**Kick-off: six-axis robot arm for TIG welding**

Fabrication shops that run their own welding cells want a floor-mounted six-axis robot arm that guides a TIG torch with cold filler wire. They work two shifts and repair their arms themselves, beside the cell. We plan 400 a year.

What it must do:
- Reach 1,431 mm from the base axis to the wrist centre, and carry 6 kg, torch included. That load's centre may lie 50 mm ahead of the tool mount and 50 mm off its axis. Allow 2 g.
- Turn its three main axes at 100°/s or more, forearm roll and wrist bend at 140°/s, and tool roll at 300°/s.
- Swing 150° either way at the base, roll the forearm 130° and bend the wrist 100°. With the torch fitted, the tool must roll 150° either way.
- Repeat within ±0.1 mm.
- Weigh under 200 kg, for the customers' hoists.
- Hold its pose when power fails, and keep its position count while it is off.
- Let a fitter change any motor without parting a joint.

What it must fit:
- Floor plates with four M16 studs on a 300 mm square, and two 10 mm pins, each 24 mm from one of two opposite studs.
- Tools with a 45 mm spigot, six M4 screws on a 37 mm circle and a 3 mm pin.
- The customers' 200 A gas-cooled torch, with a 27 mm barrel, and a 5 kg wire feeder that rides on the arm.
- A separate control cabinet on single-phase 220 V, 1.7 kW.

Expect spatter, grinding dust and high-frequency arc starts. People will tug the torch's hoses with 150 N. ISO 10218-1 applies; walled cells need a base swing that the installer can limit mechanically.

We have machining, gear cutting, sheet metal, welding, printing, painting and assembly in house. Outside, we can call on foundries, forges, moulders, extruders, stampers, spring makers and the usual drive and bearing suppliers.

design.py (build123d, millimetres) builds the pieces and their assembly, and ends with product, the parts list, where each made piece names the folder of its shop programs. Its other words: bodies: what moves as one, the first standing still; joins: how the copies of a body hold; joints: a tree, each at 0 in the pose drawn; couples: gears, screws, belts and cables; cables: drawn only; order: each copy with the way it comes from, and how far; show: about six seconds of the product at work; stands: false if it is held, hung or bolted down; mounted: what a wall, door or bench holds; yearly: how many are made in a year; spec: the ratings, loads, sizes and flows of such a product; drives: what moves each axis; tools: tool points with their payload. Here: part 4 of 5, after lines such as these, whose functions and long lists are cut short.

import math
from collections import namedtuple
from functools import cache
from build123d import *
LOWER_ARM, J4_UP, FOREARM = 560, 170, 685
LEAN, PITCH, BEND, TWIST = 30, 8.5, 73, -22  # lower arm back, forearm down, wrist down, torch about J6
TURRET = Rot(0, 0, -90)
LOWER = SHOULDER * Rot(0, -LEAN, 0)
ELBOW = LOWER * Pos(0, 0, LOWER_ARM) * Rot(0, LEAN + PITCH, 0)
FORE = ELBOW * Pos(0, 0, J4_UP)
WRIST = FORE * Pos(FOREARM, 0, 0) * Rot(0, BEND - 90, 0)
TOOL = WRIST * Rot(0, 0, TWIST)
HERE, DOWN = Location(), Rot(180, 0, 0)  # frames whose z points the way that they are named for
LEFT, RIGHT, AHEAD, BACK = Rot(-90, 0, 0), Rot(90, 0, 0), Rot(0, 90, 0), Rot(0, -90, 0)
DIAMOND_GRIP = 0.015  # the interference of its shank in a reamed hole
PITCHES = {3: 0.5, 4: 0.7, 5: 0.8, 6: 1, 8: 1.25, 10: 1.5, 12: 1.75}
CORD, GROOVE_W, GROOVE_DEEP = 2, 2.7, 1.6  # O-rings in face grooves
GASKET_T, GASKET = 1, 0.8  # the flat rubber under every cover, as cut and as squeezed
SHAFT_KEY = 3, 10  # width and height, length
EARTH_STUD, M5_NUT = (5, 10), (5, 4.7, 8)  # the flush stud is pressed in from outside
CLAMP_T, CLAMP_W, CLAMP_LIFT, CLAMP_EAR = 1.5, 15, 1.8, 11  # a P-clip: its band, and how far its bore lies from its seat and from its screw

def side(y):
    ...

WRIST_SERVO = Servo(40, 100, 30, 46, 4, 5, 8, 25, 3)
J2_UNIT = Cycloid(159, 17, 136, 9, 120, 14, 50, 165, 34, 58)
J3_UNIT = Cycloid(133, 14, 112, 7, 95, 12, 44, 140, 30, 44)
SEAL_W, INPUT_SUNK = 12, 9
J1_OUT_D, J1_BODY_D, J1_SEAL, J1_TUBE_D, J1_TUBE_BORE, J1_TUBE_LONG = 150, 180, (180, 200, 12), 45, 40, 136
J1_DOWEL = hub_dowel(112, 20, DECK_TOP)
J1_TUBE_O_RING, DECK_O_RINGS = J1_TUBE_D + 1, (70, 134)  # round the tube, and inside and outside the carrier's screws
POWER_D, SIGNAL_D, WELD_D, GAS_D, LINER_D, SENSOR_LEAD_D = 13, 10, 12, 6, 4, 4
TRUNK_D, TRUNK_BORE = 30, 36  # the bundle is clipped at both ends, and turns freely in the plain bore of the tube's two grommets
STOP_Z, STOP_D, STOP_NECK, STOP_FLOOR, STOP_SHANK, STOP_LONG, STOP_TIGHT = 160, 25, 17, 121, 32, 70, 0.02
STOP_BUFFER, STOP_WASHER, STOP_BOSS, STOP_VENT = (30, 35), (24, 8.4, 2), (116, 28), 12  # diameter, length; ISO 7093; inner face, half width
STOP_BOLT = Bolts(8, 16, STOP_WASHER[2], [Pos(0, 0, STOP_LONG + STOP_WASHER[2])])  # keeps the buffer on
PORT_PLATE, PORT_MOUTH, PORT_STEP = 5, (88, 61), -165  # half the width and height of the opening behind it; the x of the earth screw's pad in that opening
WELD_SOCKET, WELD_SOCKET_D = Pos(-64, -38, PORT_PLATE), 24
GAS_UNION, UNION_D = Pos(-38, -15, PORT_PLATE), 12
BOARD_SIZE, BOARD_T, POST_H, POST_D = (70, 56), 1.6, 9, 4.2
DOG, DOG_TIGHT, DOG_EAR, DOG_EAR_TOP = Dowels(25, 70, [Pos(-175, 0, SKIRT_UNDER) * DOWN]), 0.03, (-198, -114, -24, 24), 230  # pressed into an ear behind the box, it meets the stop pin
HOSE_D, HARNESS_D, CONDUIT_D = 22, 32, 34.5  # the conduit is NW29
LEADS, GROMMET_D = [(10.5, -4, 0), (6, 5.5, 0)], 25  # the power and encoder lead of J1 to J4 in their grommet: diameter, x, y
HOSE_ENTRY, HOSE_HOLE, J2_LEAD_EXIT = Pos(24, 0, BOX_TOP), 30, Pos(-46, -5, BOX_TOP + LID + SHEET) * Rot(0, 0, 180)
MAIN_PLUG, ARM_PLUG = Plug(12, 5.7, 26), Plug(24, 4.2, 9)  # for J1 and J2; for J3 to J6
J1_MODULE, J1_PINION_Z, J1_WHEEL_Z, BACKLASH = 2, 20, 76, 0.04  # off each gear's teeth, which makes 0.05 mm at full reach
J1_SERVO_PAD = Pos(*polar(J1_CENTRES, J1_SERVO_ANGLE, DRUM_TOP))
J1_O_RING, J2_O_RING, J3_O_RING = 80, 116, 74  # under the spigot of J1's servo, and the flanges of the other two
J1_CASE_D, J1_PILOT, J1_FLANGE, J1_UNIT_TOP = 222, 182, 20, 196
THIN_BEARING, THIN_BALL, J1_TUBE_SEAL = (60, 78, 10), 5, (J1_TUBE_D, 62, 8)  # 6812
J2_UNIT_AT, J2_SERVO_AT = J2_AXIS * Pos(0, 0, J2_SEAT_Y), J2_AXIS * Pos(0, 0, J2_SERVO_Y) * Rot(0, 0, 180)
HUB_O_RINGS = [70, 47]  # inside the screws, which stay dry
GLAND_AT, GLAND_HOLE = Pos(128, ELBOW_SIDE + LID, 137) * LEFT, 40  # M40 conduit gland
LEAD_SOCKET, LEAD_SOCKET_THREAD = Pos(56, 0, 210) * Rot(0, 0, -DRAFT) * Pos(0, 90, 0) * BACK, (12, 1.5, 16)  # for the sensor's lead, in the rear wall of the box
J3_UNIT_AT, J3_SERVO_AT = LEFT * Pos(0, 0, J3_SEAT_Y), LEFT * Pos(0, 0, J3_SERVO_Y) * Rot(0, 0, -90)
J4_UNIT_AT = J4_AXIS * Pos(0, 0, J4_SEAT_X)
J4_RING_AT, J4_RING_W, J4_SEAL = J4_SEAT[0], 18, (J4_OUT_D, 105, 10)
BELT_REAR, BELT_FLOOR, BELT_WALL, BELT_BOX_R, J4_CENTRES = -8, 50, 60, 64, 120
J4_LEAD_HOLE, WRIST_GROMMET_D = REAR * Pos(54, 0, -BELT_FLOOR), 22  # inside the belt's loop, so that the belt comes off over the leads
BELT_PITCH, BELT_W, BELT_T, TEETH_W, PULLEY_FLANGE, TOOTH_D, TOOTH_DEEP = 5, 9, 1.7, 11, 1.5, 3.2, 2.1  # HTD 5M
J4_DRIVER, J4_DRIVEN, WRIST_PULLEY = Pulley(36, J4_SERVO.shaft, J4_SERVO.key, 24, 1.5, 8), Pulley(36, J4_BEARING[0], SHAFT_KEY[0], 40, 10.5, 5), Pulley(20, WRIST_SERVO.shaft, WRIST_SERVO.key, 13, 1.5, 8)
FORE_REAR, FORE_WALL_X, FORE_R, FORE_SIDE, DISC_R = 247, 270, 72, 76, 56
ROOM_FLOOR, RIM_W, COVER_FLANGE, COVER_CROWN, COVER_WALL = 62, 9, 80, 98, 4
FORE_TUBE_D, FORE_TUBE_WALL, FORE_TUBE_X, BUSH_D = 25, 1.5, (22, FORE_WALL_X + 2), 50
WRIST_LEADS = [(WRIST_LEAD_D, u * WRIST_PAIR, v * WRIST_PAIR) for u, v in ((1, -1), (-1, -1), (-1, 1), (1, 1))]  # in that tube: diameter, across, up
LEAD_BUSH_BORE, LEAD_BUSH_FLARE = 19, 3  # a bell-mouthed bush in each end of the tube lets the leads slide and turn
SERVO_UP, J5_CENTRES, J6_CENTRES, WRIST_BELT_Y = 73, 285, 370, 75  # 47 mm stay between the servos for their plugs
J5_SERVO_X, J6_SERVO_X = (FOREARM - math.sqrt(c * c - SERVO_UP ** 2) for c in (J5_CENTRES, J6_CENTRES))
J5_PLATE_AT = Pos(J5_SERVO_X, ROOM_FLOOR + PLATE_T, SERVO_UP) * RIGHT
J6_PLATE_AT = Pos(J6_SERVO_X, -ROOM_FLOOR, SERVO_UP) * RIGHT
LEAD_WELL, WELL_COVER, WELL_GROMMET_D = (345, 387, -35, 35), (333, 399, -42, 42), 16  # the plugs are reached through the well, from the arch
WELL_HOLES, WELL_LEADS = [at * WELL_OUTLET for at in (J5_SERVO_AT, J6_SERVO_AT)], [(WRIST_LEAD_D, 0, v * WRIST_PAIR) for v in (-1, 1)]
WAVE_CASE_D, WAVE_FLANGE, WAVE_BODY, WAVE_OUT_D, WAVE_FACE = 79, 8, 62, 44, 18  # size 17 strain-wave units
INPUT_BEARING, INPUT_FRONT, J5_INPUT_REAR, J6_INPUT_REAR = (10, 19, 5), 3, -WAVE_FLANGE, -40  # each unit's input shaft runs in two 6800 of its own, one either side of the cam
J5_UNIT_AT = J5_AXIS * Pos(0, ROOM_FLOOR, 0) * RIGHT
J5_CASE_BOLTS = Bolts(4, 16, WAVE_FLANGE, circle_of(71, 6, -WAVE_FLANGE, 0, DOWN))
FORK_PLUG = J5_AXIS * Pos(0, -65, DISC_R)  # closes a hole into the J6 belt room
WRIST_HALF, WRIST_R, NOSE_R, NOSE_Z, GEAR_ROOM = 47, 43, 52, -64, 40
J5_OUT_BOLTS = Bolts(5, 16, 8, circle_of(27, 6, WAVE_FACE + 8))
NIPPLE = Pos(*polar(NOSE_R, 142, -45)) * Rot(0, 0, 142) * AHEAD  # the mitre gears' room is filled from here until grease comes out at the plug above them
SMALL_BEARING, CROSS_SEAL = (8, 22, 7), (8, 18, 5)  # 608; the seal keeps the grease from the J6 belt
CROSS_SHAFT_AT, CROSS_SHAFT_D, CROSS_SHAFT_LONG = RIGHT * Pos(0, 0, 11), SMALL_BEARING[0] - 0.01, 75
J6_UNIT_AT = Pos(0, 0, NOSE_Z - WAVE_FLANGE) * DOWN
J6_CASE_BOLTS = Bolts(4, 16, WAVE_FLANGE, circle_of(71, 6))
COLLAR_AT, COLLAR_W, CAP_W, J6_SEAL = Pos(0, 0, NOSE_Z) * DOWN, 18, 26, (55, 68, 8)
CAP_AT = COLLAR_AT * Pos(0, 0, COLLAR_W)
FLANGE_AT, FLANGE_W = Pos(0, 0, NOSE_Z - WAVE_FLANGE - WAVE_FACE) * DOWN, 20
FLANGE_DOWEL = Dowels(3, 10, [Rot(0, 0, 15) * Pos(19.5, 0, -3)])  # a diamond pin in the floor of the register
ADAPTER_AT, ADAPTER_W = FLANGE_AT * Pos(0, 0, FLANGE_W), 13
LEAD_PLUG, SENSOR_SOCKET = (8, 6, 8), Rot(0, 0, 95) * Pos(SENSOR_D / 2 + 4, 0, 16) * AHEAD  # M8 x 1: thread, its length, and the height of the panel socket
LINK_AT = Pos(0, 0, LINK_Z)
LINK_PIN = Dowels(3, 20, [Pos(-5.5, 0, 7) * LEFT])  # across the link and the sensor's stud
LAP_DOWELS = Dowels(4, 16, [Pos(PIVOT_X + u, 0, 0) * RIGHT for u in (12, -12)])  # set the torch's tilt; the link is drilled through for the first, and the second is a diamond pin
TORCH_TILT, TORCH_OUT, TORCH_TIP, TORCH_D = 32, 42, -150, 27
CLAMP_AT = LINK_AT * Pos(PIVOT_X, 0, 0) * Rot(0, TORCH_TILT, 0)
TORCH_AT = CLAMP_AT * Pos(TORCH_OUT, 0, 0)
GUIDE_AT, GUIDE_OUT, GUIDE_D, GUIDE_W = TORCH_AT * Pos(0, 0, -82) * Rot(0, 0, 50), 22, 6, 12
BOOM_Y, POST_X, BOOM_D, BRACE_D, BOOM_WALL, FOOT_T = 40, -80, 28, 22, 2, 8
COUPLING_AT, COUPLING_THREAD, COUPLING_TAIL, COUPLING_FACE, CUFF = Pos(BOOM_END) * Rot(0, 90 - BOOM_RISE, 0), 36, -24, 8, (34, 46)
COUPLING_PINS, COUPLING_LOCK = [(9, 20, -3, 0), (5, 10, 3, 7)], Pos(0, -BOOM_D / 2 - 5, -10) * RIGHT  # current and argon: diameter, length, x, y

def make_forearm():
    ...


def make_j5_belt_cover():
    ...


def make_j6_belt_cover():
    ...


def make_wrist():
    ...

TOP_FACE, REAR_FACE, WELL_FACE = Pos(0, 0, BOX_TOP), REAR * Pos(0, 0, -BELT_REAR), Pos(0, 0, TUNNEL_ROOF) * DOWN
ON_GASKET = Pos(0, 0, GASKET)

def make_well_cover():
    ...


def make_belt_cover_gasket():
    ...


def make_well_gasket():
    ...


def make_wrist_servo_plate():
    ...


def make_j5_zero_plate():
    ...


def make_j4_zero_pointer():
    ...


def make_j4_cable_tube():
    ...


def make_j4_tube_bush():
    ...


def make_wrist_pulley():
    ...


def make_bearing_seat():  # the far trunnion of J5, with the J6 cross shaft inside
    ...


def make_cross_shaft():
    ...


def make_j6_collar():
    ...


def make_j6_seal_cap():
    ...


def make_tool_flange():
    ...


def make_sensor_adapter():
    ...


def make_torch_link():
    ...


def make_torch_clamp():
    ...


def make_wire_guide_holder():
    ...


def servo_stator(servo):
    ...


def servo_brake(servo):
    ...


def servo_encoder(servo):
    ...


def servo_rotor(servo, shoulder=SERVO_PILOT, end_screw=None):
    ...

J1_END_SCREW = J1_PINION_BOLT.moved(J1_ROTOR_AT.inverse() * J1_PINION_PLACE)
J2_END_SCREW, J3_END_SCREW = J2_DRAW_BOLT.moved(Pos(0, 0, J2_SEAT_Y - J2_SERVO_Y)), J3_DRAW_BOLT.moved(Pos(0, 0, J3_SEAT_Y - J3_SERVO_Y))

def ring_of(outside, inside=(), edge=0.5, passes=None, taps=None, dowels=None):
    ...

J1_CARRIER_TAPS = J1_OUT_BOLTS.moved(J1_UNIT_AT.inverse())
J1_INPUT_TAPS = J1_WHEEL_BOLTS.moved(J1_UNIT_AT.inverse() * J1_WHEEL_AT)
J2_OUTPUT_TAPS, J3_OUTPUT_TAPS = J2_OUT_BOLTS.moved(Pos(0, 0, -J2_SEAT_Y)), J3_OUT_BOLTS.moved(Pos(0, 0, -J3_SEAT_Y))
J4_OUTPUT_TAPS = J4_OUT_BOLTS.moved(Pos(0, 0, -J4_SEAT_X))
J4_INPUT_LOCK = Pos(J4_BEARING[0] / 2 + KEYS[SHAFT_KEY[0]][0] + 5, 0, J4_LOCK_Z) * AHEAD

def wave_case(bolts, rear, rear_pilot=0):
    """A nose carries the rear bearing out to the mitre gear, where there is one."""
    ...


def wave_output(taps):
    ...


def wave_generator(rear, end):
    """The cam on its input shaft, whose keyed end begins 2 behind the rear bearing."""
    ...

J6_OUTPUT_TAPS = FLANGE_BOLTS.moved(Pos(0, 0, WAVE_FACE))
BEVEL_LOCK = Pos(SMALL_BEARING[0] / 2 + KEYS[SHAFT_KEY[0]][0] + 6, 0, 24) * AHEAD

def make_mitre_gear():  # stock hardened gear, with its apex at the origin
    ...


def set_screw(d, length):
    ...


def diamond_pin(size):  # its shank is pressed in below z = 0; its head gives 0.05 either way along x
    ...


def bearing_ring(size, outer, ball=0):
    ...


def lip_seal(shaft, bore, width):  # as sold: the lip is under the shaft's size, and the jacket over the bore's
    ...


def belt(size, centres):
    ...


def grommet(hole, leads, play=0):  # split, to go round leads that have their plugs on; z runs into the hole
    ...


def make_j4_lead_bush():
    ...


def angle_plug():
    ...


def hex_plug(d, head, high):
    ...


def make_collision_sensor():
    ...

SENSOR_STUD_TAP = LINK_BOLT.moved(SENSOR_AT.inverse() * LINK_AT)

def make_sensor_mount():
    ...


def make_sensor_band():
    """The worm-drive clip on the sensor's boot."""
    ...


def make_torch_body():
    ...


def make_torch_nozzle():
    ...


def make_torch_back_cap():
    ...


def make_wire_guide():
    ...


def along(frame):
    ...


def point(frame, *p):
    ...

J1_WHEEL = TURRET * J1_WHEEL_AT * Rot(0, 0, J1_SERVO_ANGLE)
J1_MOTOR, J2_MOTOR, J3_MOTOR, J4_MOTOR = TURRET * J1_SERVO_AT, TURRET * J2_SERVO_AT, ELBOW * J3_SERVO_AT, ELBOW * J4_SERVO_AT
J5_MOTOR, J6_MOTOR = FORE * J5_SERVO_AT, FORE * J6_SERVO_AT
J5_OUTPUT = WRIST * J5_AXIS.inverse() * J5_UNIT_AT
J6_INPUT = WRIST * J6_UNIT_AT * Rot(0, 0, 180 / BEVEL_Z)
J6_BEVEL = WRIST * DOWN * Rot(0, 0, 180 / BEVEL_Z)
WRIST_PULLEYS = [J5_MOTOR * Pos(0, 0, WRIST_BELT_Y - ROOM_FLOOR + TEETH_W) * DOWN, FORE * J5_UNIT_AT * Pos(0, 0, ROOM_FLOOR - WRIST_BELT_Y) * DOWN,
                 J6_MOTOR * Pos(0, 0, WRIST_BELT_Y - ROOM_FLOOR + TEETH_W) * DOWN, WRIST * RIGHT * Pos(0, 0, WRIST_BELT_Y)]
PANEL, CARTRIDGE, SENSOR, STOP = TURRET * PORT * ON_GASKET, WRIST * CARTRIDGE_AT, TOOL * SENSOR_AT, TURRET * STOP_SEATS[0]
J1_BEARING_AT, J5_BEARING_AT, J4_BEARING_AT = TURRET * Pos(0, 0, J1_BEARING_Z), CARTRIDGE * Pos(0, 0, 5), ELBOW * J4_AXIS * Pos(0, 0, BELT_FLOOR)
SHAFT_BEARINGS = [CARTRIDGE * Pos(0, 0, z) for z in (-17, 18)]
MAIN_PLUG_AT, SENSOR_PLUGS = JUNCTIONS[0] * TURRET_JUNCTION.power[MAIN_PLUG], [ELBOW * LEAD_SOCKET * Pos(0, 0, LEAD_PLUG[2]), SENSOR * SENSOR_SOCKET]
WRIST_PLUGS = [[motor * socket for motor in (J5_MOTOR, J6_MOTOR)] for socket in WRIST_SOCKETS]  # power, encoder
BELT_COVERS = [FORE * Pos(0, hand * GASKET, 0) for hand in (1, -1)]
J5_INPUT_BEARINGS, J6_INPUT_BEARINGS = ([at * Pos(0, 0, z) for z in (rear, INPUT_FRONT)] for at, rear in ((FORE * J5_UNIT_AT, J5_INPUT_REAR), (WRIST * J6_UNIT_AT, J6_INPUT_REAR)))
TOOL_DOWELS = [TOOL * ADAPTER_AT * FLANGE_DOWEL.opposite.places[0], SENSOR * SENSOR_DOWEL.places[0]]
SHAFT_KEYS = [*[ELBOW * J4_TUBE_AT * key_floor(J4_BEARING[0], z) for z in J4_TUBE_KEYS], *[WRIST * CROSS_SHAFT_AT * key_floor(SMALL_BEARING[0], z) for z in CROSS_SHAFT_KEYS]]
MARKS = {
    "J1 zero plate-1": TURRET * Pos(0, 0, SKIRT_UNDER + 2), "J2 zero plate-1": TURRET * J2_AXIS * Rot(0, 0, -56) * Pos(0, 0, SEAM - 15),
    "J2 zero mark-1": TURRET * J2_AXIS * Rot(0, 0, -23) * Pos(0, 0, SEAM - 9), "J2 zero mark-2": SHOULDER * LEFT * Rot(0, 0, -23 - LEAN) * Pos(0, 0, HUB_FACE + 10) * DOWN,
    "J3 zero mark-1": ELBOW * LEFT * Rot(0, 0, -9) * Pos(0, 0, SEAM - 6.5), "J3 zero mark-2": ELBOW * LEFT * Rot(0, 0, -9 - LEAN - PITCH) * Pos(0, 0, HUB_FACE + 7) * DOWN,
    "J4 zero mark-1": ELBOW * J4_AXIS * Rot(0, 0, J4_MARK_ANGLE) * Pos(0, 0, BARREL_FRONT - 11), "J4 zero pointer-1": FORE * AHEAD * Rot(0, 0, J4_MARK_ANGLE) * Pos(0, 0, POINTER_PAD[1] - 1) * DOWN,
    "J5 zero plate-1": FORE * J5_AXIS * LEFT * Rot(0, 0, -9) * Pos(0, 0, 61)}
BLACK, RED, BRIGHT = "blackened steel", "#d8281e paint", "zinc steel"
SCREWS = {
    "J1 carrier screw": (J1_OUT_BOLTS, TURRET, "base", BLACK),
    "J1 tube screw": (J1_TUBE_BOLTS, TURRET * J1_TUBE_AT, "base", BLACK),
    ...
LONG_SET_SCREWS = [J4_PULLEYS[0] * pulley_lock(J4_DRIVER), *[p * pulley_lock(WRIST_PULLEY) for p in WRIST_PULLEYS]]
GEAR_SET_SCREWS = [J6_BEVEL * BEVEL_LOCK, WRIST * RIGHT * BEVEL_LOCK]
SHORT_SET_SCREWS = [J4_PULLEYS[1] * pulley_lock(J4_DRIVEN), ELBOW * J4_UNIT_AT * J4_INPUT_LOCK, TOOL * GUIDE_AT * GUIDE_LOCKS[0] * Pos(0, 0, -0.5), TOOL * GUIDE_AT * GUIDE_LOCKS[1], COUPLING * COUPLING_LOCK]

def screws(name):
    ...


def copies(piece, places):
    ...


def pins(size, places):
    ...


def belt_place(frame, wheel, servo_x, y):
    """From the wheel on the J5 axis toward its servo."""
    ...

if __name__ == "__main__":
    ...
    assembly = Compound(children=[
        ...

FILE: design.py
        FORE * make_forearm(),  # Forearm-1
        MARKS["J4 zero pointer-1"] * make_j4_zero_pointer(),  # J4 zero pointer-1
        FORE * AHEAD * Pos(0, 0, FORE_WALL_X) * make_j4_tube_bush(),  # J4 tube bush-1
        FORE * AHEAD * Pos(0, 0, FORE_TUBE_X[0]) * make_j4_cable_tube(),  # J4 cable tube-1
        *copies(make_j4_lead_bush(), [FORE * Pos(x, 0, 0) * inward for x, inward in zip(FORE_TUBE_X, (AHEAD, BACK))]),  # J4 lead bush

        ELBOW * J4_LEAD_HOLE * DOWN * grommet(WRIST_GROMMET_D, WRIST_LEADS),  # Wrist lead grommet-1
        *copies(servo_stator(WRIST_SERVO), [J5_MOTOR, J6_MOTOR]),  # Wrist stator
        *copies(servo_brake(WRIST_SERVO), [J5_MOTOR, J6_MOTOR]),  # Wrist brake
        *copies(servo_encoder(WRIST_SERVO), [J5_MOTOR, J6_MOTOR]),  # Wrist encoder
        *copies(servo_rotor(WRIST_SERVO), [J5_MOTOR, J6_MOTOR]),  # Wrist rotor
        *copies(angle_plug(), WRIST_PLUGS[0]),  # Wrist power plug
        *copies(angle_plug(), WRIST_PLUGS[1]),  # Wrist encoder plug
        FORE * WELL_FACE * make_well_gasket(),  # Well gasket-1
        FORE * WELL_FACE * ON_GASKET * make_well_cover(),  # Well cover-1
        *copies(grommet(WELL_GROMMET_D, WELL_LEADS), [FORE * at for at in WELL_HOLES]),  # Well grommet
        *copies(make_wrist_servo_plate(), [FORE * J5_PLATE_AT, FORE * J6_PLATE_AT]),  # Wrist servo plate
        *copies(make_wrist_pulley(), WRIST_PULLEYS),  # Wrist pulley
        belt_place(FORE, FOREARM, J5_SERVO_X, WRIST_BELT_Y + 1) * belt(WRIST_PULLEY, J5_CENTRES),  # J5 belt-1
        belt_place(FORE, FOREARM, J6_SERVO_X, -WRIST_BELT_Y - 1) * belt(WRIST_PULLEY, J6_CENTRES),  # J6 belt-1
        *copies(make_belt_cover_gasket(), [FORE * side(y).location for y in (FORE_SIDE + GASKET_T, -FORE_SIDE)]),  # Belt cover gasket
        BELT_COVERS[0] * make_j5_belt_cover(),  # J5 belt cover-1
        BELT_COVERS[1] * make_j6_belt_cover(),  # J6 belt cover-1
        FORE * J5_UNIT_AT * wave_case(J5_CASE_BOLTS, J5_INPUT_REAR),  # J5 reducer case-1
        J5_OUTPUT * wave_output(J5_OUT_BOLTS),  # J5 reducer output-1
        FORE * J5_UNIT_AT * wave_generator(J5_INPUT_REAR, ROOM_FLOOR - WRIST_BELT_Y - TEETH_W),  # J5 wave generator-1
        *copies(bearing_ring(INPUT_BEARING, False), J5_INPUT_BEARINGS),  # J5 input bearing inner ring
        *copies(bearing_ring(INPUT_BEARING, True), J5_INPUT_BEARINGS),  # J5 input bearing outer ring
        MARKS["J5 zero plate-1"] * make_j5_zero_plate(),  # J5 zero plate-1
        FORE * FORK_PLUG * Pos(0, 0, 0.3) * hex_plug(6, 11, 8),  # Fork plug-1

        WRIST * make_wrist(),  # Wrist housing-1
        WRIST * NIPPLE * hex_plug(6, 8, 11),  # Grease nipple-1
        CARTRIDGE * make_bearing_seat(),  # Bearing seat-1
        CARTRIDGE * Pos(0, 0, -9) * lip_seal(*CROSS_SEAL),  # Cross shaft seal-1
        *copies(bearing_ring(SMALL_BEARING, False), SHAFT_BEARINGS),  # Shaft bearing inner ring
        *copies(bearing_ring(SMALL_BEARING, True), SHAFT_BEARINGS),  # Shaft bearing outer ring
        WRIST * CROSS_SHAFT_AT * make_cross_shaft(),  # Cross shaft-1
        *copies(make_mitre_gear(), [J6_BEVEL, WRIST * RIGHT]),  # Mitre gear
        WRIST * J6_UNIT_AT * wave_case(J6_CASE_BOLTS, J6_INPUT_REAR, 6),  # J6 reducer case-1
        TOOL * J6_UNIT_AT * wave_output(J6_OUTPUT_TAPS),  # J6 reducer output-1
        J6_INPUT * wave_generator(J6_INPUT_REAR, NOSE_Z - WAVE_FLANGE + 12),  # J6 wave generator-1
        *copies(bearing_ring(INPUT_BEARING, False), J6_INPUT_BEARINGS),  # J6 input bearing inner ring
        *copies(bearing_ring(INPUT_BEARING, True), J6_INPUT_BEARINGS),  # J6 input bearing outer ring
        WRIST * COLLAR_AT * make_j6_collar(),  # J6 collar-1
        WRIST * CAP_AT * make_j6_seal_cap(),  # J6 seal cap-1
        WRIST * CAP_AT * Pos(0, 0, CAP_W - J6_SEAL[2]) * lip_seal(*J6_SEAL),  # J6 seal-1
        TOOL * FLANGE_AT * make_tool_flange(),  # Tool flange-1

        TOOL * ADAPTER_AT * make_sensor_adapter(),  # Sensor adapter-1
        *copies(diamond_pin(FLANGE_DOWEL), TOOL_DOWELS),  # Tool dowel
        SENSOR * make_collision_sensor(),  # Collision sensor-1
        SENSOR * make_sensor_mount(),  # Sensor mount-1
        SENSOR * make_sensor_band(),  # Sensor band-1
        TOOL * LINK_AT * make_torch_link(),  # Torch link-1
        *pins(LINK_PIN, [TOOL * LINK_AT * p for p in LINK_PIN.places]),  # Link pin
        *pins(LAP_DOWELS, [TOOL * LINK_AT * LAP_DOWELS.places[0]]),  # Lap dowel
        TOOL * LINK_AT * LAP_DOWELS.places[1] * diamond_pin(LAP_DOWELS),  # Lap diamond pin-1
        TOOL * CLAMP_AT * make_torch_clamp(),  # Torch clamp-1
        TOOL * TORCH_AT * make_torch_body(),  # Torch body-1
        TOOL * TORCH_AT * make_torch_nozzle(),  # Torch nozzle-1
        TOOL * TORCH_AT * ring_of([(2.4, TORCH_TIP, -100)]),  # Tungsten electrode-1
        TOOL * TORCH_AT * ring_of([(12, 88, 97)]),  # Torch collet stem-1
        TOOL * TORCH_AT * make_torch_back_cap(),  # Torch back cap-1
        TOOL * GUIDE_AT * make_wire_guide_holder(),  # Wire guide holder-1
        TOOL * GUIDE_AT * Pos(GUIDE_OUT, 0, 0) * make_wire_guide(),  # Wire guide-1

        *copies(set_screw(4, 8), LONG_SET_SCREWS),  # Pulley set screw
        *copies(set_screw(4, 6), GEAR_SET_SCREWS),  # Gear set screw
        *copies(set_screw(4, 5), SHORT_SET_SCREWS),  # Short set screw
        *screws("J1 carrier screw"),  # J1 carrier screw
        *screws("J1 tube screw"),  # J1 tube screw
        *screws("Connector plate screw"),  # Connector plate screw
        *screws("Socket screw"),  # Socket screw
        *screws("Earth screw"),  # Earth screw
        *screws("Base earth screw"),  # Base earth screw
        *screws("J1 stop screw"),  # J1 stop screw
        *screws("Board screw"),  # Board screw
        *screws("Bracket screw"),  # Bracket screw
        *screws("Bracket clamp screw"),  # Bracket clamp screw
        *screws("J1 case screw"),  # J1 case screw
        *screws("J1 wheel screw"),  # J1 wheel screw
        *screws("J1 pinion screw"),  # J1 pinion screw
        *screws("J1 servo screw"),  # J1 servo screw
        *screws("Skirt screw"),  # Skirt screw
        *screws("Side cover screw"),  # Side cover screw
        *screws("Top cover screw"),  # Top cover screw
        *screws("Lead plate screw"),  # Lead plate screw
        *screws("Junction screw"),  # Junction screw
        *screws("Harness clamp screw"),  # Harness clamp screw
        *screws("Trunk clamp screw"),  # Trunk clamp screw
        *screws("Fitting screw"),  # Fitting screw
        *screws("J2 case screw"),  # J2 case screw
        *screws("J2 servo screw"),  # J2 servo screw
        *screws("J2 draw bolt"),  # J2 draw bolt
        *screws("J2 hub screw"),  # J2 hub screw
        *screws("J3 hub screw"),  # J3 hub screw
        *screws("Hose clamp screw"),  # Hose clamp screw
        *screws("Tunnel clamp screw"),  # Tunnel clamp screw
        *screws("Arm earth screw"),  # Arm earth screw
        *screws("J3 case screw"),  # J3 case screw
        *screws("J3 servo screw"),  # J3 servo screw
        *screws("J3 draw bolt"),  # J3 draw bolt
        *screws("J4 case screw"),  # J4 case screw
        *screws("J4 ring screw"),  # J4 ring screw
        *screws("J4 servo screw"),  # J4 servo screw
        *screws("J4 plate screw"),  # J4 plate screw
        *screws("J4 cover screw"),  # J4 cover screw
        *screws("Elbow plate screw"),  # Elbow plate screw
        *screws("Elbow junction screw"),  # Elbow junction screw
        *screws("Boom screw"),  # Boom screw
        *screws("Forearm screw"),  # Forearm screw
        *screws("J5 case screw"),  # J5 case screw
        *screws("J5 servo screw"),  # J5 servo screw
        *screws("J6 servo screw"),  # J6 servo screw
        *screws("J5 plate screw"),  # J5 plate screw
        *screws("J6 plate screw"),  # J6 plate screw
        *screws("J5 cover screw"),  # J5 cover screw
        *screws("J6 cover screw"),  # J6 cover screw
        *screws("Well cover screw"),  # Well cover screw
        *screws("Wrist screw"),  # Wrist screw
        *screws("Bearing seat screw"),  # Bearing seat screw
        *screws("J6 case screw"),  # J6 case screw
        *screws("Collar screw"),  # Collar screw
        *screws("Seal cap screw"),  # Seal cap screw
        *screws("Flange screw"),  # Flange screw
        *screws("Adapter screw"),  # Adapter screw
        *screws("Sensor screw"),  # Sensor screw
        *screws("Link screw"),  # Link screw
        *screws("Link pinch screw"),  # Link pinch screw
        *screws("Torch clamp screw"),  # Torch clamp screw
        *screws("Torch pinch screw"),  # Torch pinch screw
    ])

# ================================================================ the product
RED_PAINT, BLACK_PAINT, SILVER, PLASTIC, RUBBER = RED, "black paint", "aluminium", "black plastic", "black rubber"
ALLOY, CASTING, IRON, SHEET_STEEL, MILD, GEAR_STEEL = "aluminium 6061-T6", "aluminium A356", "ductile iron", "steel DC01", "mild steel S235", "case-hardening steel 16MnCr5"
MADE = {
    "Base": ("cast iron", BLACK_PAINT), "Turret": (IRON, RED_PAINT), "Lower arm": (IRON, RED_PAINT), "Elbow housing": (CASTING, RED_PAINT),
    "Forearm": (CASTING, RED_PAINT), "Wrist housing": (CASTING, RED_PAINT), "J5 belt cover": (CASTING, "#34363b paint"), "J6 belt cover": (CASTING, RED_PAINT),
    "Connector plate": (SHEET_STEEL, BLACK_PAINT), "Turret side cover": (SHEET_STEEL, BLACK_PAINT), "Turret top cover": (SHEET_STEEL, RED_PAINT),
    "Elbow side plate": (SHEET_STEEL, "#34363b paint"), "J4 belt cover": ("PC-ABS V0", PLASTIC), "Harness fitting": ("PA12", PLASTIC), "Battery board": ("FR4", "green plastic"),
    "J1 cable tube": ("steel C45", BLACK), "J1 wheel": (GEAR_STEEL, BLACK), "J1 pinion": (GEAR_STEEL, BLACK), "Pinion washer": (MILD, BLACK),
    "J4 ring": ("steel C45", BLACK), "J4 drive tube": ("structural steel S355", BLACK), "J4 cable tube": ("stainless steel 304", "stainless steel"),
    "J4 servo plate": (MILD, BRIGHT), "Wrist servo plate": (MILD, BRIGHT), "J4 servo pulley": (ALLOY, SILVER), "J4 tube pulley": (ALLOY, SILVER), "Wrist pulley": (ALLOY, SILVER),
    "Bearing seat": ("aluminium 7075-T6", SILVER), "Cross shaft": ("alloy steel 42CrMo4", BLACK), "J6 collar": (ALLOY, BLACK_PAINT), "J6 seal cap": (ALLOY, BLACK_PAINT),
    "Tool flange": ("steel C45", BLACK), "Sensor adapter": (ALLOY, SILVER), "Torch link": (ALLOY, SILVER), "Torch clamp": (ALLOY, SILVER), "Wire guide holder": (ALLOY, SILVER),
    "Boom": (MILD, "#55565a paint"), "Boom post": (MILD, "#55565a paint"), "Boom brace": (MILD, "#55565a paint"), "Boom foot": (MILD, "#55565a paint"),
    **{f"{axis} zero plate": ("aluminium 5052-H32", SILVER) for axis in ("J1", "J2", "J5")},
    **{f"{axis} zero mark": ("aluminium 5052-H32", BLACK_PAINT) for axis in ("J2", "J3", "J4")},
    "J4 zero pointer": ("aluminium 5052-H32", BLACK_PAINT), "Lead plate": (SHEET_STEEL, RED_PAINT), "Well cover": (SHEET_STEEL, RED_PAINT),
    "J1 stop pin": ("structural steel S355", BLACK), "J4 guard tube": (ALLOY, SILVER), "J4 tube bush": (ALLOY, SILVER),
    **{f"{name} gasket": ("rubber NBR", RUBBER) for name in ("Connector", "Side cover", "Top cover", "Fitting", "Elbow plate", "J4 cover", "Belt cover", "Well")},
    "Trunk bracket": (MILD, BRIGHT),
}


def threads(bolts):
    return [{"male": False, "d": bolts.d, "pitch": PITCHES[bolts.d], "from": point(m), "to": point(m, 0, 0, -bolts.depth)} for m in bolts.mouths]


def thread(male, d, pitch, at, z0, z1):
    return [{"male": male, "d": d, "pitch": pitch, "from": point(at, 0, 0, z0), "to": point(at, 0, 0, z1)}]


def bought(name, finish, grams=None, material=None, tapped_holes=None):
    return {key: value for key, value in {"bought": name, "finish": finish, "grams": grams, "material": material, "threads": tapped_holes}.items() if value}


def servo_parts(prefix, watts, grams, rotor_threads=None, speed="3000 rpm"):
    name = f"AC servo motor 220 V {watts} W {speed} with oil seal, 24 V brake and 17-bit absolute encoder"
    return {f"{prefix} stator": bought(name, BLACK_PAINT, round(0.55 * grams)), f"{prefix} rotor": bought(name, "steel", round(0.22 * grams), tapped_holes=rotor_threads),
            f"{prefix} brake": bought(name, BLACK_PAINT, round(0.18 * grams)), f"{prefix} encoder": bought(name, PLASTIC, round(0.05 * grams))}


def bearing_parts(prefix, name, grams):
    return {f"{prefix} inner ring": bought(name, "steel", 0.4 * grams), f"{prefix} outer ring": bought(name, "steel", 0.6 * grams)}


def seal_part(shaft, bore, width):
    return bought(f"shaft seal {shaft}x{bore}x{width}", "brown rubber", material="rubber FKM")


J1_RATIO, J2_RATIO, J3_RATIO, J4_RATIO, J5_RATIO, J6_RATIO = 32.54, 119, 126, 100, 100, 50
RV_50C, DA_25, RV_25N = "hollow cycloidal reducer RV-50C, 32.54:1", "cycloidal reducer DA25, 119:1, 567 N m rated", "cycloidal reducer RV-25N, 126:1"
SHF_25 = "sealed hollow-shaft strain wave reducer size 25, 100:1, greased for life"
CSF_100, CSF_50 = (f"sealed strain wave reducer size 17, {ratio}:1, with keyed input shaft on two ball bearings" for ratio in (J5_RATIO, J6_RATIO))
SENSOR_NAME, TORCH_NAME, GLAND_NAME, SOCKET_NAME = "torch collision sensor with 24 V opening contact and M8 socket", "gas-cooled machine TIG torch 200 A", "conduit gland M40 with lock nut", "insulated welding cable panel socket 35-50 with nut"
PLUG_NAME = "insulated TIG torch coupling 200 A with gas way, plug for conduit NW29 with captive nut and liner branch"
BOUGHT = {
    **servo_parts("J1", 1000, 4700, threads(J1_END_SCREW)), **servo_parts("J2", 1500, 7400, threads(J2_END_SCREW), "2000 rpm, 3000 at most,"),
    **servo_parts("J3", 750, 3000, threads(J3_END_SCREW)), **servo_parts("J4", 400, 1900), **servo_parts("Wrist", 100, 650),
    "J1 reducer carrier": bought(RV_50C, "steel", 7200, tapped_holes=threads(J1_CARRIER_TAPS)), "J1 reducer case": bought(RV_50C, BLACK, 6700),
    "J1 reducer centre gear": bought(RV_50C, "steel", 700, tapped_holes=threads(J1_INPUT_TAPS)),
    "J2 reducer case": bought(DA_25, BLACK, 1350), "J2 reducer output": bought(DA_25, "steel", 4700, tapped_holes=threads(J2_OUTPUT_TAPS)), "J2 reducer input gear": bought(DA_25, "steel", 250),
    "J3 reducer case": bought(RV_25N, BLACK, 1250), "J3 reducer output": bought(RV_25N, "steel", 2380, tapped_holes=threads(J3_OUTPUT_TAPS)), "J3 reducer input gear": bought(RV_25N, "steel", 170),
    "J4 reducer case": bought(SHF_25, BLACK, 500), "J4 reducer output": bought(SHF_25, "steel", 900, tapped_holes=threads(J4_OUTPUT_TAPS)),
    "J4 wave generator": bought(SHF_25, "steel", 260, tapped_holes=thread(False, 4, 0.7, J4_INPUT_LOCK, 0, -4.5)),
    "J5 reducer case": bought(CSF_100, BLACK, 380), "J5 reducer output": bought(CSF_100, "steel", 220, tapped_holes=threads(J5_OUT_BOLTS)), "J5 wave generator": bought(CSF_100, "steel", 50),
    "J6 reducer case": bought(CSF_50, BLACK, 400), "J6 reducer output": bought(CSF_50, "steel", 220, tapped_holes=threads(J6_OUTPUT_TAPS)), "J6 wave generator": bought(CSF_50, "steel", 80),
    **bearing_parts("J5 input bearing", CSF_100, 5), **bearing_parts("J6 input bearing", CSF_50, 5),
    "Mitre gear": bought("hardened mitre gear module 1.5, 20 teeth, bore 8 with keyway", "steel", 55, tapped_holes=thread(False, 4, 0.7, BEVEL_LOCK, -0.2, -5.8)),
    "Shaft key": bought("parallel key DIN 6885 A {0}x{0}x{1}".format(*SHAFT_KEY), "steel", 0.7, "steel C45"),
    **{name: {"bought": f"ISO2338 {size.d}x{size.length}"} for name, size in (("Link pin", LINK_PIN), ("Lap dowel", LAP_DOWELS))},
    **{name: bought(f"hardened diamond locating pin {size.d}x{size.length}, shank {DIAMOND_GRIP} over, head e6", "steel", material="bearing steel 100Cr6")
       for name, size in (("Hub dowel", J1_DOWEL), ("Tool dowel", FLANGE_DOWEL), ("Lap diamond pin", LAP_DOWELS))},
    "J1 dog": bought(f"hardened dowel pin ISO 8734 {DOG.d}x{DOG.length}", "steel", 265, "bearing steel 100Cr6"),
    "J1 stop buffer": bought("polyurethane spring {0}x{2}x{1}, 90 Shore A".format(*STOP_BUFFER, STOP_NECK), RUBBER, material="TPU"),
    "J1 stop washer": bought(f"large washer ISO 7093 M{STOP_BOLT.d}", BLACK, 6, MILD),
    **bearing_parts("Thin bearing", "ball bearing 6812-2RS 60x78x10", 100), **bearing_parts("J4 bearing", "ball bearing 6807-2RS 35x47x7", 30), **bearing_parts("Shaft bearing", "BEARING 608", 12),
    "J1 seal": seal_part(*J1_SEAL), "J1 tube seal": seal_part(*J1_TUBE_SEAL), "J2 seal": seal_part(J2_UNIT.out, J2_UNIT.seal, SEAL_W),
    "J3 seal": seal_part(J3_UNIT.out, J3_UNIT.seal, SEAL_W), "J4 seal": seal_part(*J4_SEAL), "J6 seal": seal_part(*J6_SEAL), "Cross shaft seal": seal_part(*CROSS_SEAL),
    **{f"{name} O-ring": bought(f"ORING {bore}x{CORD}", RUBBER, material="rubber NBR") for name, bore in zip(
        ("J1 servo", "J2 servo", "J3 servo", "J2 hub", "J3 hub", "J1 case", "J1 tube", "Inner deck", "Outer deck"), (J1_O_RING, J2_O_RING, J3_O_RING, *HUB_O_RINGS, J1_PILOT, J1_TUBE_O_RING, *DECK_O_RINGS))},
    **{f"{axis} belt": bought(f"toothed belt HTD {2 * centres + size.teeth * BELT_PITCH}-5M-{BELT_W}", RUBBER, material="rubber CR")
       for axis, centres, size in (("J4", J4_CENTRES, J4_DRIVEN), ("J5", J5_CENTRES, WRIST_PULLEY), ("J6", J6_CENTRES, WRIST_PULLEY))},
    "Bulkhead socket": bought("heavy-duty keyed connector, size 16B bulkhead housing with 40-pole pin insert, 500 V 16 A", "grey paint", 240),
    "Signal socket": bought("heavy-duty keyed connector, size 10B bulkhead housing with 42-pole socket insert, 250 V 10 A", "grey paint", 190),
    "Torch socket": bought(SOCKET_NAME, PLASTIC, 110, tapped_holes=thread(True, WELD_SOCKET_D, 1.5, HERE, 0, -24)),
    "Torch socket nut": bought(SOCKET_NAME, "brass", 15, tapped_holes=thread(False, WELD_SOCKET_D, 1.5, HERE, 0, 6)),
    "Gas union": bought(f"push-in bulkhead union {GAS_D} mm", "nickel", 14, tapped_holes=thread(True, UNION_D, 1, HERE, 0, -18)),
    "Liner union": bought(f"insulating push-in union for {LINER_D} mm wire liner", PLASTIC, 3, "acetal (POM)"),
    "Union nut": bought("panel nut M12x1", "nickel", 3, tapped_holes=thread(False, UNION_D, 1, HERE, 0, 4)),
    "Earth lug": bought("ring terminal M5 with captive serrated washer", "tin", 2, "copper"), "Board post": {"bought": f"STANDOFF M3x{POST_H + PORT_PLATE}"},
    "Junction block": bought("harness junction block with keyed sockets and moulded leads, 600 V 26 A", "grey plastic", 300),
    "Elbow junction block": bought("harness junction block with keyed sockets, moulded leads and a feed-through filter for the sensor, 600 V 18 A", "grey plastic", 160),
    **{name: bought(f"keyed latching plug with hood, {size.poles} poles at {size.pitch} pitch, 600 V {size.amps} A", PLASTIC, 30, "PA6") for name, size in (("Main power plug", MAIN_PLUG), ("Power plug", ARM_PLUG))},
    "Signal plug": bought("keyed push-pull plug, 19 poles, shielded, 30 V 2 A", PLASTIC, 14, "PA6"),
    "Sensor plug": bought("keyed M8 plug, 4 poles, shielded, 30 V 4 A", PLASTIC, 5, "PA6", thread(True, LEAD_PLUG[0], 1, HERE, 0, -LEAD_PLUG[1])),
    "Sensor lead socket": bought("keyed M8 panel socket, 4 poles, shielded, 30 V 4 A", "nickel", 12, "brass C360",
                                 thread(True, *LEAD_SOCKET_THREAD[:2], HERE, 0, 6 - LEAD_SOCKET_THREAD[2]) + thread(False, LEAD_PLUG[0], 1, Pos(0, 0, LEAD_PLUG[2]), 0, -LEAD_PLUG[1] - 1)),
    "Wrist power plug": bought("angled 6-pole servo plug, key A, 250 V 5 A", PLASTIC, 4, "PA6"), "Wrist encoder plug": bought("angled 7-pole encoder plug, key B, 30 V 1 A", "grey plastic", 4, "PA6"),
    "Earth stud": bought("STUD M{}x{}".format(*EARTH_STUD), BRIGHT), "Earth nut": {"bought": f"ISO4032 M{M5_NUT[0]}"},
    "Well grommet": bought(f"split two-hole cable grommet {WELL_GROMMET_D}", RUBBER, material="rubber NBR"),
    "Wrist lead grommet": bought(f"split four-hole cable grommet {WRIST_GROMMET_D}", RUBBER, material="rubber NBR"),
    "J4 lead bush": bought(f"bell-mouthed cable bush {FORE_TUBE_D - 2 * FORE_TUBE_WALL:g}, bore {LEAD_BUSH_BORE}", PLASTIC, 2, "PA6"),
    "Hose grommet": bought(f"split grommet {HOSE_HOLE}", RUBBER, material="rubber NBR"), "Lead grommet": bought(f"split two-hole cable grommet {GROMMET_D}", RUBBER, material="rubber NBR"),
    "Trunk grommet": bought(f"split edge grommet {J1_TUBE_BORE}, bore {TRUNK_BORE}", RUBBER, material="rubber NBR"), "Boom grommet": bought(f"tube-end grommet {BOOM_D}", RUBBER, material="TPE"),
    "Conduit gland": bought(GLAND_NAME, "#34363b plastic", 45, "PA6", thread(True, GLAND_HOLE, 1.5, HERE, 0, -14)),
    "Gland nut": bought(GLAND_NAME, PLASTIC, 8, "PA6", thread(False, GLAND_HOLE, 1.5, HERE, 0, 6)),
    "Hose clamp": bought(f"P-clip {HOSE_D} x {CLAMP_W}", "stainless steel", 18),
    **{name: bought(f"rubber-lined P-clip {d} x {CLAMP_W}", "stainless steel", 24) for name, d in (("Harness clamp", HARNESS_D), ("Trunk clamp", TRUNK_D))},
    "Tunnel clamp": bought(f"rubber-lined P-clip {HARNESS_D} x {CLAMP_W} with captive nut M{M5_NUT[0]}", "stainless steel", 26,
                           tapped_holes=thread(False, M5_NUT[0], PITCHES[M5_NUT[0]], Pos(HARNESS_D / 2 + CLAMP_EAR, 0, CLAMP_T), 0, M5_NUT[1])),
    "Boom socket": bought("insulated TIG torch coupling 200 A with gas way, tube-end socket", PLASTIC, 110,
                          tapped_holes=thread(True, COUPLING_THREAD, 1.5, HERE, COUPLING_FACE, -4) + thread(False, 4, 0.7, COUPLING_LOCK, -0.5, -4.8)),
    "Torch plug": bought(PLUG_NAME, PLASTIC, 90), "Coupling nut": bought(PLUG_NAME, PLASTIC, 12, "PA6", thread(False, COUPLING_THREAD, 1.5, HERE, -3, COUPLING_FACE + 1)),
    **{name: bought("cable tie 5 mm", PLASTIC, 1, "PA6") for name in ("Cable tie", "Lead tie")},
    "Grease plug": bought("ISO4026 M8x8", RED_PAINT), "Fork plug": bought("screw plug M6", RED_PAINT, 6, tapped_holes=thread(True, 6, 1, HERE, 0, -6)),
    "Grease nipple": bought("grease nipple M6", RED_PAINT, 4, tapped_holes=thread(True, 6, 1, HERE, 0, -6)),
    "Collision sensor": bought(SENSOR_NAME, SILVER, 520, tapped_holes=thread(False, LEAD_PLUG[0], 1, SENSOR_SOCKET, 0, -LEAD_PLUG[1] - 1)),
    "Sensor mount": bought(SENSOR_NAME, PLASTIC, 260, tapped_holes=threads(SENSOR_STUD_TAP)), "Sensor band": bought(SENSOR_NAME, "stainless steel", 20),
    "Torch body": bought(TORCH_NAME, PLASTIC, 480), "Torch nozzle": bought(TORCH_NAME, "#efe4da ceramic", 30, "ceramic"), "Tungsten electrode": bought(TORCH_NAME, "steel", 2),
    "Torch collet stem": bought(TORCH_NAME, "brass", 8), "Torch back cap": bought(TORCH_NAME, PLASTIC, 20), "Wire guide": bought("cold wire guide 1.2 mm", "brass", 12, "brass C360"),
    "Pulley set screw": {"bought": "ISO4026 M4x8"}, "Gear set screw": {"bought": "ISO4026 M4x6"}, "Short set screw": {"bought": "ISO4026 M4x5"},
    **{name: {"bought": f"ISO4762 M{bolts.d}x{bolts.length}", "finish": finish} for name, (bolts, _, _, finish) in SCREWS.items()},
}


def each(*names):
    """Copies by name: "Pin" is Pin-1, or every screw of a set; "Pin-2" is itself."""
    return [copy for name in names for copy in ([f"{name}-{k + 1}" for k in range(len(SCREWS[name][0].places))] if name in SCREWS else [name if name[0] == "@" or name[-1].isdigit() else f"{name}-1"])]


def numbered(name, *numbers):
    return [f"{name}-{k}" for k in numbers]


def servo_case(prefix, k=1):
    return [f"{prefix} {part}-{k}" for part in ("stator", "brake", "encoder")]


BODIES = {
    "base": ["Base"],
    "turret": ["Turret", "J1 dog", "J1 reducer case", "Thin bearing outer ring-1", "J1 tube seal", *servo_case("J1"), "J1 servo O-ring", "J1 case O-ring", "Turret side cover", "Side cover gasket",
               "Earth stud-1", "Earth lug-4", "Earth nut-1", "Junction block", "Main power plug", "Power plug-1", "Signal plug-1", "Turret top cover", "Top cover gasket", "Lead plate",
               "Hose grommet", *numbered("Lead grommet", 1, 2), "Harness fitting", "Fitting gasket", "Harness clamp-1", "Trunk clamp-2", *numbered("Grease plug", 1, 2, 3), "J1 zero plate",
               "J2 reducer case", "J2 seal", *servo_case("J2"), "J2 servo O-ring", "J2 zero plate", "J2 zero mark-1"],
    "J1 input": ["J1 reducer centre gear", "J1 wheel", "Thin bearing inner ring-1"],
    "J1 rotor": ["J1 rotor", "J1 pinion", "Pinion washer"],
    "J2 rotor": ["J2 rotor", "J2 reducer input gear"],
    "lower arm": ["Lower arm", "J2 reducer output", "J3 reducer output", "J2 hub O-ring", "J3 hub O-ring", *numbered("Hub dowel", 2, 3), *numbered("Hose clamp", 1, 2), "Tunnel clamp",
                  *numbered("Grease plug", 4, 5), "Earth lug-2", "J2 zero mark-2", "J3 zero mark-2"],

    "elbow": ["Elbow housing", "J3 reducer case", "J3 seal", *servo_case("J3"), "J3 servo O-ring", "J3 zero mark-1", "Elbow side plate", "Elbow plate gasket", "Earth stud-2", "Earth lug-5", "Earth nut-2",
              "Conduit gland", "Gland nut", *numbered("Lead grommet", 3, 4), "J4 reducer case", "J4 guard tube", "J4 bearing outer ring", "J4 ring", "J4 seal", *servo_case("J4"), "J4 servo plate",
              "J4 belt", "J4 belt cover", "J4 cover gasket", "J4 zero mark", "Elbow junction block", "Power plug-2", "Signal plug-2", "Sensor lead socket", "Sensor plug-1", "Wrist lead grommet", "Grease plug-6",
              "Boom foot", "Boom post", "Boom brace", "Boom", "Boom socket", "Short set screw-5", "Torch plug", "Coupling nut", "Liner union", "Boom grommet", "Cable tie", *numbered("Lead tie", 1, 2)],
    "J3 rotor": ["J3 rotor", "J3 reducer input gear"],
    "J4 input": ["J4 wave generator", "J4 drive tube", *numbered("Shaft key", 1, 2), "J4 bearing inner ring", "J4 tube pulley", *numbered("Short set screw", 1, 2)],
    "J4 rotor": ["J4 rotor", "J4 servo pulley", "Pulley set screw-1"],
    "forearm": ["Forearm", "J4 reducer output", "Hub dowel-4", "J4 zero pointer", "J4 tube bush", "J4 cable tube", *servo_case("Wrist", 1), *servo_case("Wrist", 2), *numbered("Wrist servo plate", 1, 2),
                *numbered("Wrist power plug", 1, 2), *numbered("Wrist encoder plug", 1, 2), "Well cover", "Well gasket", *numbered("Well grommet", 1, 2), "J5 belt", "J6 belt", "J5 belt cover", "J6 belt cover",
                *numbered("Belt cover gasket", 1, 2), "J5 reducer case", "J5 input bearing outer ring-1", "Thin bearing outer ring-2", "J5 zero plate", "Fork plug", *numbered("J4 lead bush", 1, 2)],
    "J5 input": ["J5 wave generator", *numbered("J5 input bearing inner ring", 1, 2), "Wrist pulley-2", "Pulley set screw-3"],
    "J5 rotor": ["Wrist rotor-1", "Wrist pulley-1", "Pulley set screw-2"],
    "wrist": ["Wrist housing", "J5 reducer output", "J5 input bearing outer ring-2", "Grease nipple", "Grease plug-8", "Bearing seat", "Cross shaft seal", "Thin bearing inner ring-2",
              *numbered("Shaft bearing outer ring", 1, 2), "J6 reducer case", "J6 input bearing outer ring-1", "J6 collar", "J6 seal cap", "J6 seal"],
    "J6 input": ["J6 wave generator", *numbered("J6 input bearing inner ring", 1, 2), "Mitre gear-1", "Gear set screw-1"],
    "J6 cross shaft": ["Cross shaft", *numbered("Shaft key", 3, 4), "Mitre gear-2", "Gear set screw-2", *numbered("Shaft bearing inner ring", 1, 2), "Wrist pulley-4", "Pulley set screw-5"],
    "J6 rotor": ["Wrist rotor-2", "Wrist pulley-3", "Pulley set screw-4"],
    "tool": ["Tool flange", "J6 reducer output", "J6 input bearing outer ring-2", "Sensor adapter", *numbered("Tool dowel", 1, 2), "Collision sensor", "Sensor mount", "Sensor band", "Sensor plug-2", "Torch link", "Link pin",
             "Lap dowel", "Lap diamond pin", "Torch clamp", "Torch body", "Torch nozzle", "Tungsten electrode", "Torch collet stem", "Torch back cap", "Wire guide holder", "Wire guide", *numbered("Short set screw", 3, 4)],
}
JOINS = {
    "press": [("J1 seal", "Base"), ("J1 tube seal", "Turret"), ("J2 seal", "Turret"), ("J3 seal", "Elbow housing"), ("J4 seal", "J4 ring"), ("J6 seal", "J6 seal cap"), ("Cross shaft seal", "Bearing seat"),
              ("Thin bearing inner ring-1", "J1 wheel"), ("Thin bearing inner ring-2", "Bearing seat"), ("Thin bearing outer ring-2", "Forearm"),
              ("J4 bearing inner ring", "J4 drive tube"), ("J4 bearing outer ring", "Elbow housing"), *[(f"Shaft bearing outer ring-{k}", "Bearing seat") for k in (1, 2)],
              *[(f"Board post-{k}", "Connector plate") for k in (1, 2, 3, 4)], ("Hose grommet", "Turret"), ("Lead grommet-1", "Turret"), ("Lead grommet-2", "Turret top cover"),
              ("Lead grommet-3", "Elbow housing"), ("Lead grommet-4", "Elbow housing"), ("Liner union", "Torch plug"), ("Boom grommet", "Boom"),
              ("Wrist lead grommet", "Elbow housing"), ("J1 stop pin", "Base"), ("J1 stop buffer", "J1 stop pin"), ("J1 dog", "Turret"), ("Earth stud-1", "Turret side cover"), ("Earth stud-2", "Elbow side plate"),
              *[(f"{name}-{k}", into) for name, into in (("Trunk grommet", "J1 cable tube"), ("J4 lead bush", "J4 cable tube"), ("Well grommet", "Well cover")) for k in (1, 2)],
              ("Lap dowel", "Torch link"), ("Lap diamond pin", "Torch link"),
              *zip(numbered("Hub dowel", 1, 2, 3, 4), ("Base", "Lower arm", "Lower arm", "Forearm")), ("Tool dowel-1", "Sensor adapter"), ("Tool dowel-2", "Sensor adapter"), ("Link pin", "Torch link"),
              *[(f"{name} plug-{k}", into) for name in ("Power", "Signal") for k, into in ((1, "Junction block"), (2, "Elbow junction block"))], ("Main power plug", "Junction block"),
              *[(f"Wrist {name} plug-{k}", f"Wrist {part}-{k}") for name, part in (("power", "stator"), ("encoder", "encoder")) for k in (1, 2)]],
    "glue": [("J4 cable tube", "J4 tube bush"), ("J4 tube bush", "Forearm"), ("J4 guard tube", "J4 reducer case"), ("J1 zero plate", "Turret"), ("J2 zero plate", "Turret"), ("J2 zero mark-1", "Turret"),
             ("J2 zero mark-2", "Lower arm"), ("J3 zero mark-1", "Elbow housing"), ("J3 zero mark-2", "Lower arm"), ("J4 zero mark", "Elbow housing"), ("J4 zero pointer", "Forearm"), ("J5 zero plate", "Forearm")],
    "weld": [("Boom post", "Boom foot"), ("Boom post", "Boom"), ("Boom brace", "Boom post"), ("Boom brace", "Boom")],  # MIG fillets
    "clamp": [("Torch body", "Torch clamp")],
    "tie": [("Cable tie", "Boom"), ("Lead tie-1", "Boom"), ("Lead tie-2", "Boom")],
}


def hinge(name, on, moves, frame, span=None):
    return {"name": name, "type": "hinge", "on": on, "moves": moves, "at": point(frame), "axis": along(frame), **({"range": span} if span else {})}


def about(zero, low, high):
    return [low - zero, high - zero]


# The ranges are those of the bare arm. From this pose the torch meets the base at J2 = 119 and the forearm at J5 = -104, and its conduit
# lets J6 go about half a turn each way: the controller's limits are narrowed for the tool
JOINTS = [
    hinge("J1", "base", "turret", TURRET * Pos(0, 0, 160), [-170, 170]),
    hinge("J2", "turret", "lower arm", TURRET * J2_UNIT_AT, about(-LEAN, -90, 155)),
    hinge("J3", "lower arm", "elbow", ELBOW * J3_UNIT_AT, about(LEAN + PITCH, -82, 68)),
    hinge("J4", "elbow", "forearm", ELBOW * J4_UNIT_AT, [-150, 150]),
    hinge("J5", "forearm", "wrist", WRIST * LEFT, about(BEND, -112, 112)),
    hinge("J6", "wrist", "tool", WRIST * Pos(0, 0, NOSE_Z - 15), about(TWIST, -330, 330)),
    hinge("J1 input", "turret", "J1 input", J1_WHEEL), hinge("J1 rotor", "turret", "J1 rotor", TURRET * J1_SERVO_PAD),
    hinge("J2 rotor", "turret", "J2 rotor", J2_MOTOR), hinge("J3 rotor", "elbow", "J3 rotor", J3_MOTOR),
    hinge("J4 input", "elbow", "J4 input", J4_BEARING_AT), hinge("J4 rotor", "elbow", "J4 rotor", J4_MOTOR * DOWN),
    hinge("J5 input", "forearm", "J5 input", FORE * J5_UNIT_AT * DOWN), hinge("J5 rotor", "forearm", "J5 rotor", J5_MOTOR),
    hinge("J6 input", "wrist", "J6 input", WRIST * Pos(0, 0, NOSE_Z)), hinge("J6 cross shaft", "wrist", "J6 cross shaft", CARTRIDGE), hinge("J6 rotor", "forearm", "J6 rotor", J6_MOTOR),
]


def couple(follows, drive, follower, driver, **how):
    return {"follows": follows, "drive": drive, "between": each(follower, driver), **how}


COUPLES = [
    couple("J1 input", "J1", "J1 reducer centre gear", "J1 reducer carrier", ratio=-J1_RATIO, unit=True),
    couple("J1 rotor", "J1 input", "J1 pinion", "J1 wheel", ratio=-J1_WHEEL_Z / J1_PINION_Z),
    couple("J2 rotor", "J2", "J2 reducer input gear", "J2 reducer output", ratio=J2_RATIO, unit=True),
    couple("J3 rotor", "J3", "J3 reducer input gear", "J3 reducer output", ratio=-J3_RATIO, unit=True),
    couple("J4 input", "J4", "J4 wave generator", "J4 reducer output", ratio=-J4_RATIO, unit=True),
    couple("J4 rotor", "J4 input", "J4 servo pulley", "J4 tube pulley", belt="J4 belt-1"),
    couple("J5 input", "J5", "J5 wave generator", "J5 reducer output", ratio=-J5_RATIO, unit=True),
    couple("J5 rotor", "J5 input", "Wrist pulley-1", "Wrist pulley-2", belt="J5 belt-1"),
    couple("J6 input", "J6", "J6 wave generator", "J6 reducer output", ratio=-J6_RATIO, unit=True),
    couple("J6 cross shaft", "J6 input", "Mitre gear-2", "Mitre gear-1", ratio=1),
    couple("J6 rotor", "J6 cross shaft", "Wrist pulley-3", "Wrist pulley-4", belt="J6 belt-1"),
]


def drive(joint, prefix, k, rated, peak, speed, **more):
    return {"joint": joint, "by": [f"{prefix} stator-{k}", f"{prefix} rotor-{k}"], "rated": rated, "peak": peak, "speed": speed, "brake": True, **more}


# Rated torque: the servo's, times the ratio, times 0.8 (cycloidal) or 0.7 (belt and strain wave), or the reducer's own rating where that is less.
# The servos give 3.18, 7.16, 2.39, 1.27, 0.32 and 0.32 N m, and three times that at peak; none passes 3,000 rpm at its axis's full speed.
# J4's large input seals and its grease take about 0.5 N m to start and 0.75 at full speed: (1.27 - 0.75) x 100 x 0.85 is its rating.
DRIVES = [drive("J1", "J1", 1, 310, 930, 119), drive("J2", "J2", 1, 560, 1020, 136), drive("J3", "J3", 1, 240, 610, 137),
          drive("J4", "J4", 1, 44, 130, 160), drive("J5", "Wrist", 1, 22, 54, 156), drive("J6", "Wrist", 2, 11, 33, 346, **{"with": "J5"})]


def put(names, frame=None, travel=60):
    """A step of assembly: the copies come down the z axis of the frame."""
    return {"put": each(*([names] if isinstance(names, str) else names)), **({"from": along(frame), "travel": travel} if frame else {})}


def put_round(name, frame, *moves):
    """A step whose way in has corners: the moves lead from the copy's place outward."""
    return {"put": each(name), "path": [[round(c, 3) for c in (frame * Pos(*move)).position - frame.position] for move in moves]}


def drive_in(*names):
    return [put(name, SCREWS[name][1] * SCREWS[name][0].places[0], SCREWS[name][0].length + 5) for name in names]


def aside(name, *steps):
    return {"group": name, "steps": list(steps)}


def rings(prefix, k=1):
    return [f"{prefix} inner ring-{k}", f"{prefix} outer ring-{k}"]


def wave_unit(axis):
    return put([f"{axis} reducer case", f"{axis} reducer output", f"{axis} wave generator", *rings(f"{axis} input bearing", 1), *rings(f"{axis} input bearing", 2)])


def earthed(k):
    """The stud of a cover, with its lug and nut."""
    return [put(f"Earth stud-{k}", OUTSIDE, 15), put(f"Earth lug-{k + 3}", INSIDE, 15), put(f"Earth nut-{k}", INSIDE, 15)]


def wound(name):  # the endless belt is slipped over its pulleys with the servo slid in, and the plate then tensions it
    return {"put": each(name), "in_place": "wound"}


def geared_servo(axis):
    """A servo goes into the closed joint with its input gear already on it, and is changed the same way."""
    return [aside(f"{axis} servo", put([*servo_case(axis), f"{axis} rotor"]), put(f"{axis} reducer input gear", OUTSIDE, 60), *drive_in(f"{axis} draw bolt")),
            put(f"{axis} servo O-ring", INSIDE, 20), put(f"@{axis} servo", INSIDE, 100), *drive_in(f"{axis} servo screw")]


def belt_drive(axis, prefix, k, motor, carrier, wheel, lock):
    """A servo goes in with its plate and pulley already on it."""
    return [aside(f"{axis} servo", put([*servo_case(prefix, k), f"{prefix} rotor-{k}"]), put(carrier, motor, 40), *drive_in(f"{axis} servo screw"), put(wheel, motor, 30),
                  put(f"Pulley set screw-{lock}", LONG_SET_SCREWS[lock - 1], 25)),
            put(f"@{axis} servo", motor, 200), *drive_in(f"{axis} plate screw"), wound(f"{axis} belt")]


UNDER, OUTSIDE, INSIDE, FORWARD, BEHIND = TURRET * DOWN, TURRET * LEFT, TURRET * RIGHT, ELBOW * AHEAD, ELBOW * BACK
# The cables are pulled before the covers go on, and the split grommets are closed round them
ORDER = [
    aside("pedestal",
          put("Base"), put(["Inner deck O-ring", "Outer deck O-ring", "Hub dowel-1"], TURRET, 60), put("J1 seal", TURRET, 60),
          aside("waist",
                put("Turret"), put(["J1 dog", "J1 tube seal"], UNDER, 80), put("J1 case O-ring", UNDER, 20),
                aside("J1 reducer", put(["J1 reducer case", "J1 reducer carrier", "J1 reducer centre gear"]), put("J1 wheel", TURRET, 30), *drive_in("J1 wheel screw"),
                      put(rings("Thin bearing"), TURRET, 20)),  # pressed on by its inner ring, over a tube that stands in the carrier's bore; the outer ring then slides into the turret
                put("@J1 reducer", UNDER, 80), *drive_in("J1 case screw")),
          put("@waist", TURRET, 80), *drive_in("J1 carrier screw"), put("J1 tube O-ring", UNDER, 130),
          put("J1 cable tube", UNDER, 270), *drive_in("J1 tube screw"), put("Trunk grommet-1", UNDER, 130)),
    put("@pedestal"), put_round("Trunk grommet-2", TURRET, (0, 0, 15), (-45, 30, 0), (0, 0, 90)),
    put("J1 stop pin", STOP, 40), put("J1 stop buffer", STOP, 40), put("J1 stop washer", STOP, 10), *drive_in("J1 stop screw", "Skirt screw"), put("J1 servo O-ring", TURRET, 20),
    aside("J1 servo", put([*servo_case("J1"), "J1 rotor"]), put("J1 pinion", UNDER, 50), put("Pinion washer", UNDER, 10), *drive_in("J1 pinion screw")),
    put("@J1 servo", TURRET, 160), *drive_in("J1 servo screw"),
    put("Junction block", TURRET, 80), *drive_in("Junction screw"), *[put_round(name, TURRET, (14, 0, 0), (0, 0, 60)) for name in ("Main power plug", "Power plug-1", "Signal plug-1")],
    put("Trunk clamp-2", OUTSIDE, 190), *drive_in("Trunk clamp screw"), put_round("Harness clamp-1", TURRET, (0, 70, 0)), *drive_in("Harness clamp screw"),
    put(["J2 reducer case", "J2 reducer output"], OUTSIDE, 90), *drive_in("J2 case screw"), put("J2 seal", OUTSIDE, 40),
    aside("lower arm", put("Lower arm"), put(["J2 hub O-ring", "J3 hub O-ring", *numbered("Hub dowel", 2, 3)], INSIDE, 30),
          put_round("Tunnel clamp", LOWER, (0, 16, 0), (0, 0, -100), (30, 0, -130), (0, 90, 0)), *drive_in("Tunnel clamp screw")),
    put("@lower arm", OUTSIDE, 40), *drive_in("J2 hub screw"), *geared_servo("J2"),
    aside("elbow",
          put("Elbow housing"), put(["J3 reducer case", "J3 reducer output"], OUTSIDE, 90), *drive_in("J3 case screw"), put("J3 seal", OUTSIDE, 40),
          put("Elbow junction block", OUTSIDE, 180), *drive_in("Elbow junction screw"), put(["Power plug-2", "Signal plug-2"], OUTSIDE, 140), put("Sensor lead socket", SENSOR_PLUGS[0], 20)),
    put("@elbow", INSIDE, 40), *drive_in("J3 hub screw"), *geared_servo("J3"), put("Earth lug-2", OUTSIDE, 40), *drive_in("Arm earth screw"), put("Wrist lead grommet", BEHIND, 70),
    aside("J4 reducer", put(["J4 reducer case", "J4 reducer output", "J4 wave generator"]),
          aside("J4 drive tube", put("J4 drive tube"), put("Shaft key-2", SHAFT_KEYS[1], 10)), put("@J4 drive tube", BEHIND, 30),
          put("Short set screw-2", SHORT_SET_SCREWS[1], 15), put("J4 guard tube", BEHIND, 180)),
    put("@J4 reducer", FORWARD, 230), *drive_in("J4 case screw"), put(rings("J4 bearing"), BEHIND, 80), put_round("Shaft key-1", ELBOW, (0, 0, -5), (-60, 0, 0)),
    put("J4 tube pulley", BEHIND, 80), put("Short set screw-1", SHORT_SET_SCREWS[0], 12),
    aside("J4 ring", put("J4 ring"), put("J4 seal", FORWARD, 20)), put("@J4 ring", FORWARD, 40), *drive_in("J4 ring screw"),
    *belt_drive("J4", "J4", 1, J4_MOTOR, "J4 servo plate", "J4 servo pulley", 1),
    aside("forearm", put("Forearm"), put("Hub dowel-4", BEHIND, 20), put("J4 tube bush", FORWARD, 25), put("J4 cable tube", BEHIND, 40), put("J4 lead bush-2", FORWARD, 20)),
    put("@forearm", FORWARD, 240), *drive_in("Forearm screw"), put("J4 lead bush-1", BEHIND, 50),
    put("Wrist housing", FORWARD, 140),
    aside("J5 reducer", wave_unit("J5"), put("Wrist pulley-2", OUTSIDE, 25), put("Pulley set screw-3", LONG_SET_SCREWS[2], 25)),
    put("@J5 reducer", OUTSIDE, 50), *drive_in("J5 case screw"), put("Wrist screw", INSIDE, 130),
    aside("J6 reducer", wave_unit("J6"), put("Mitre gear-1", WRIST, 30), put("Gear set screw-1", GEAR_SET_SCREWS[0], 20)),
    put("@J6 reducer", WRIST * DOWN, 80), *drive_in("J6 case screw"),
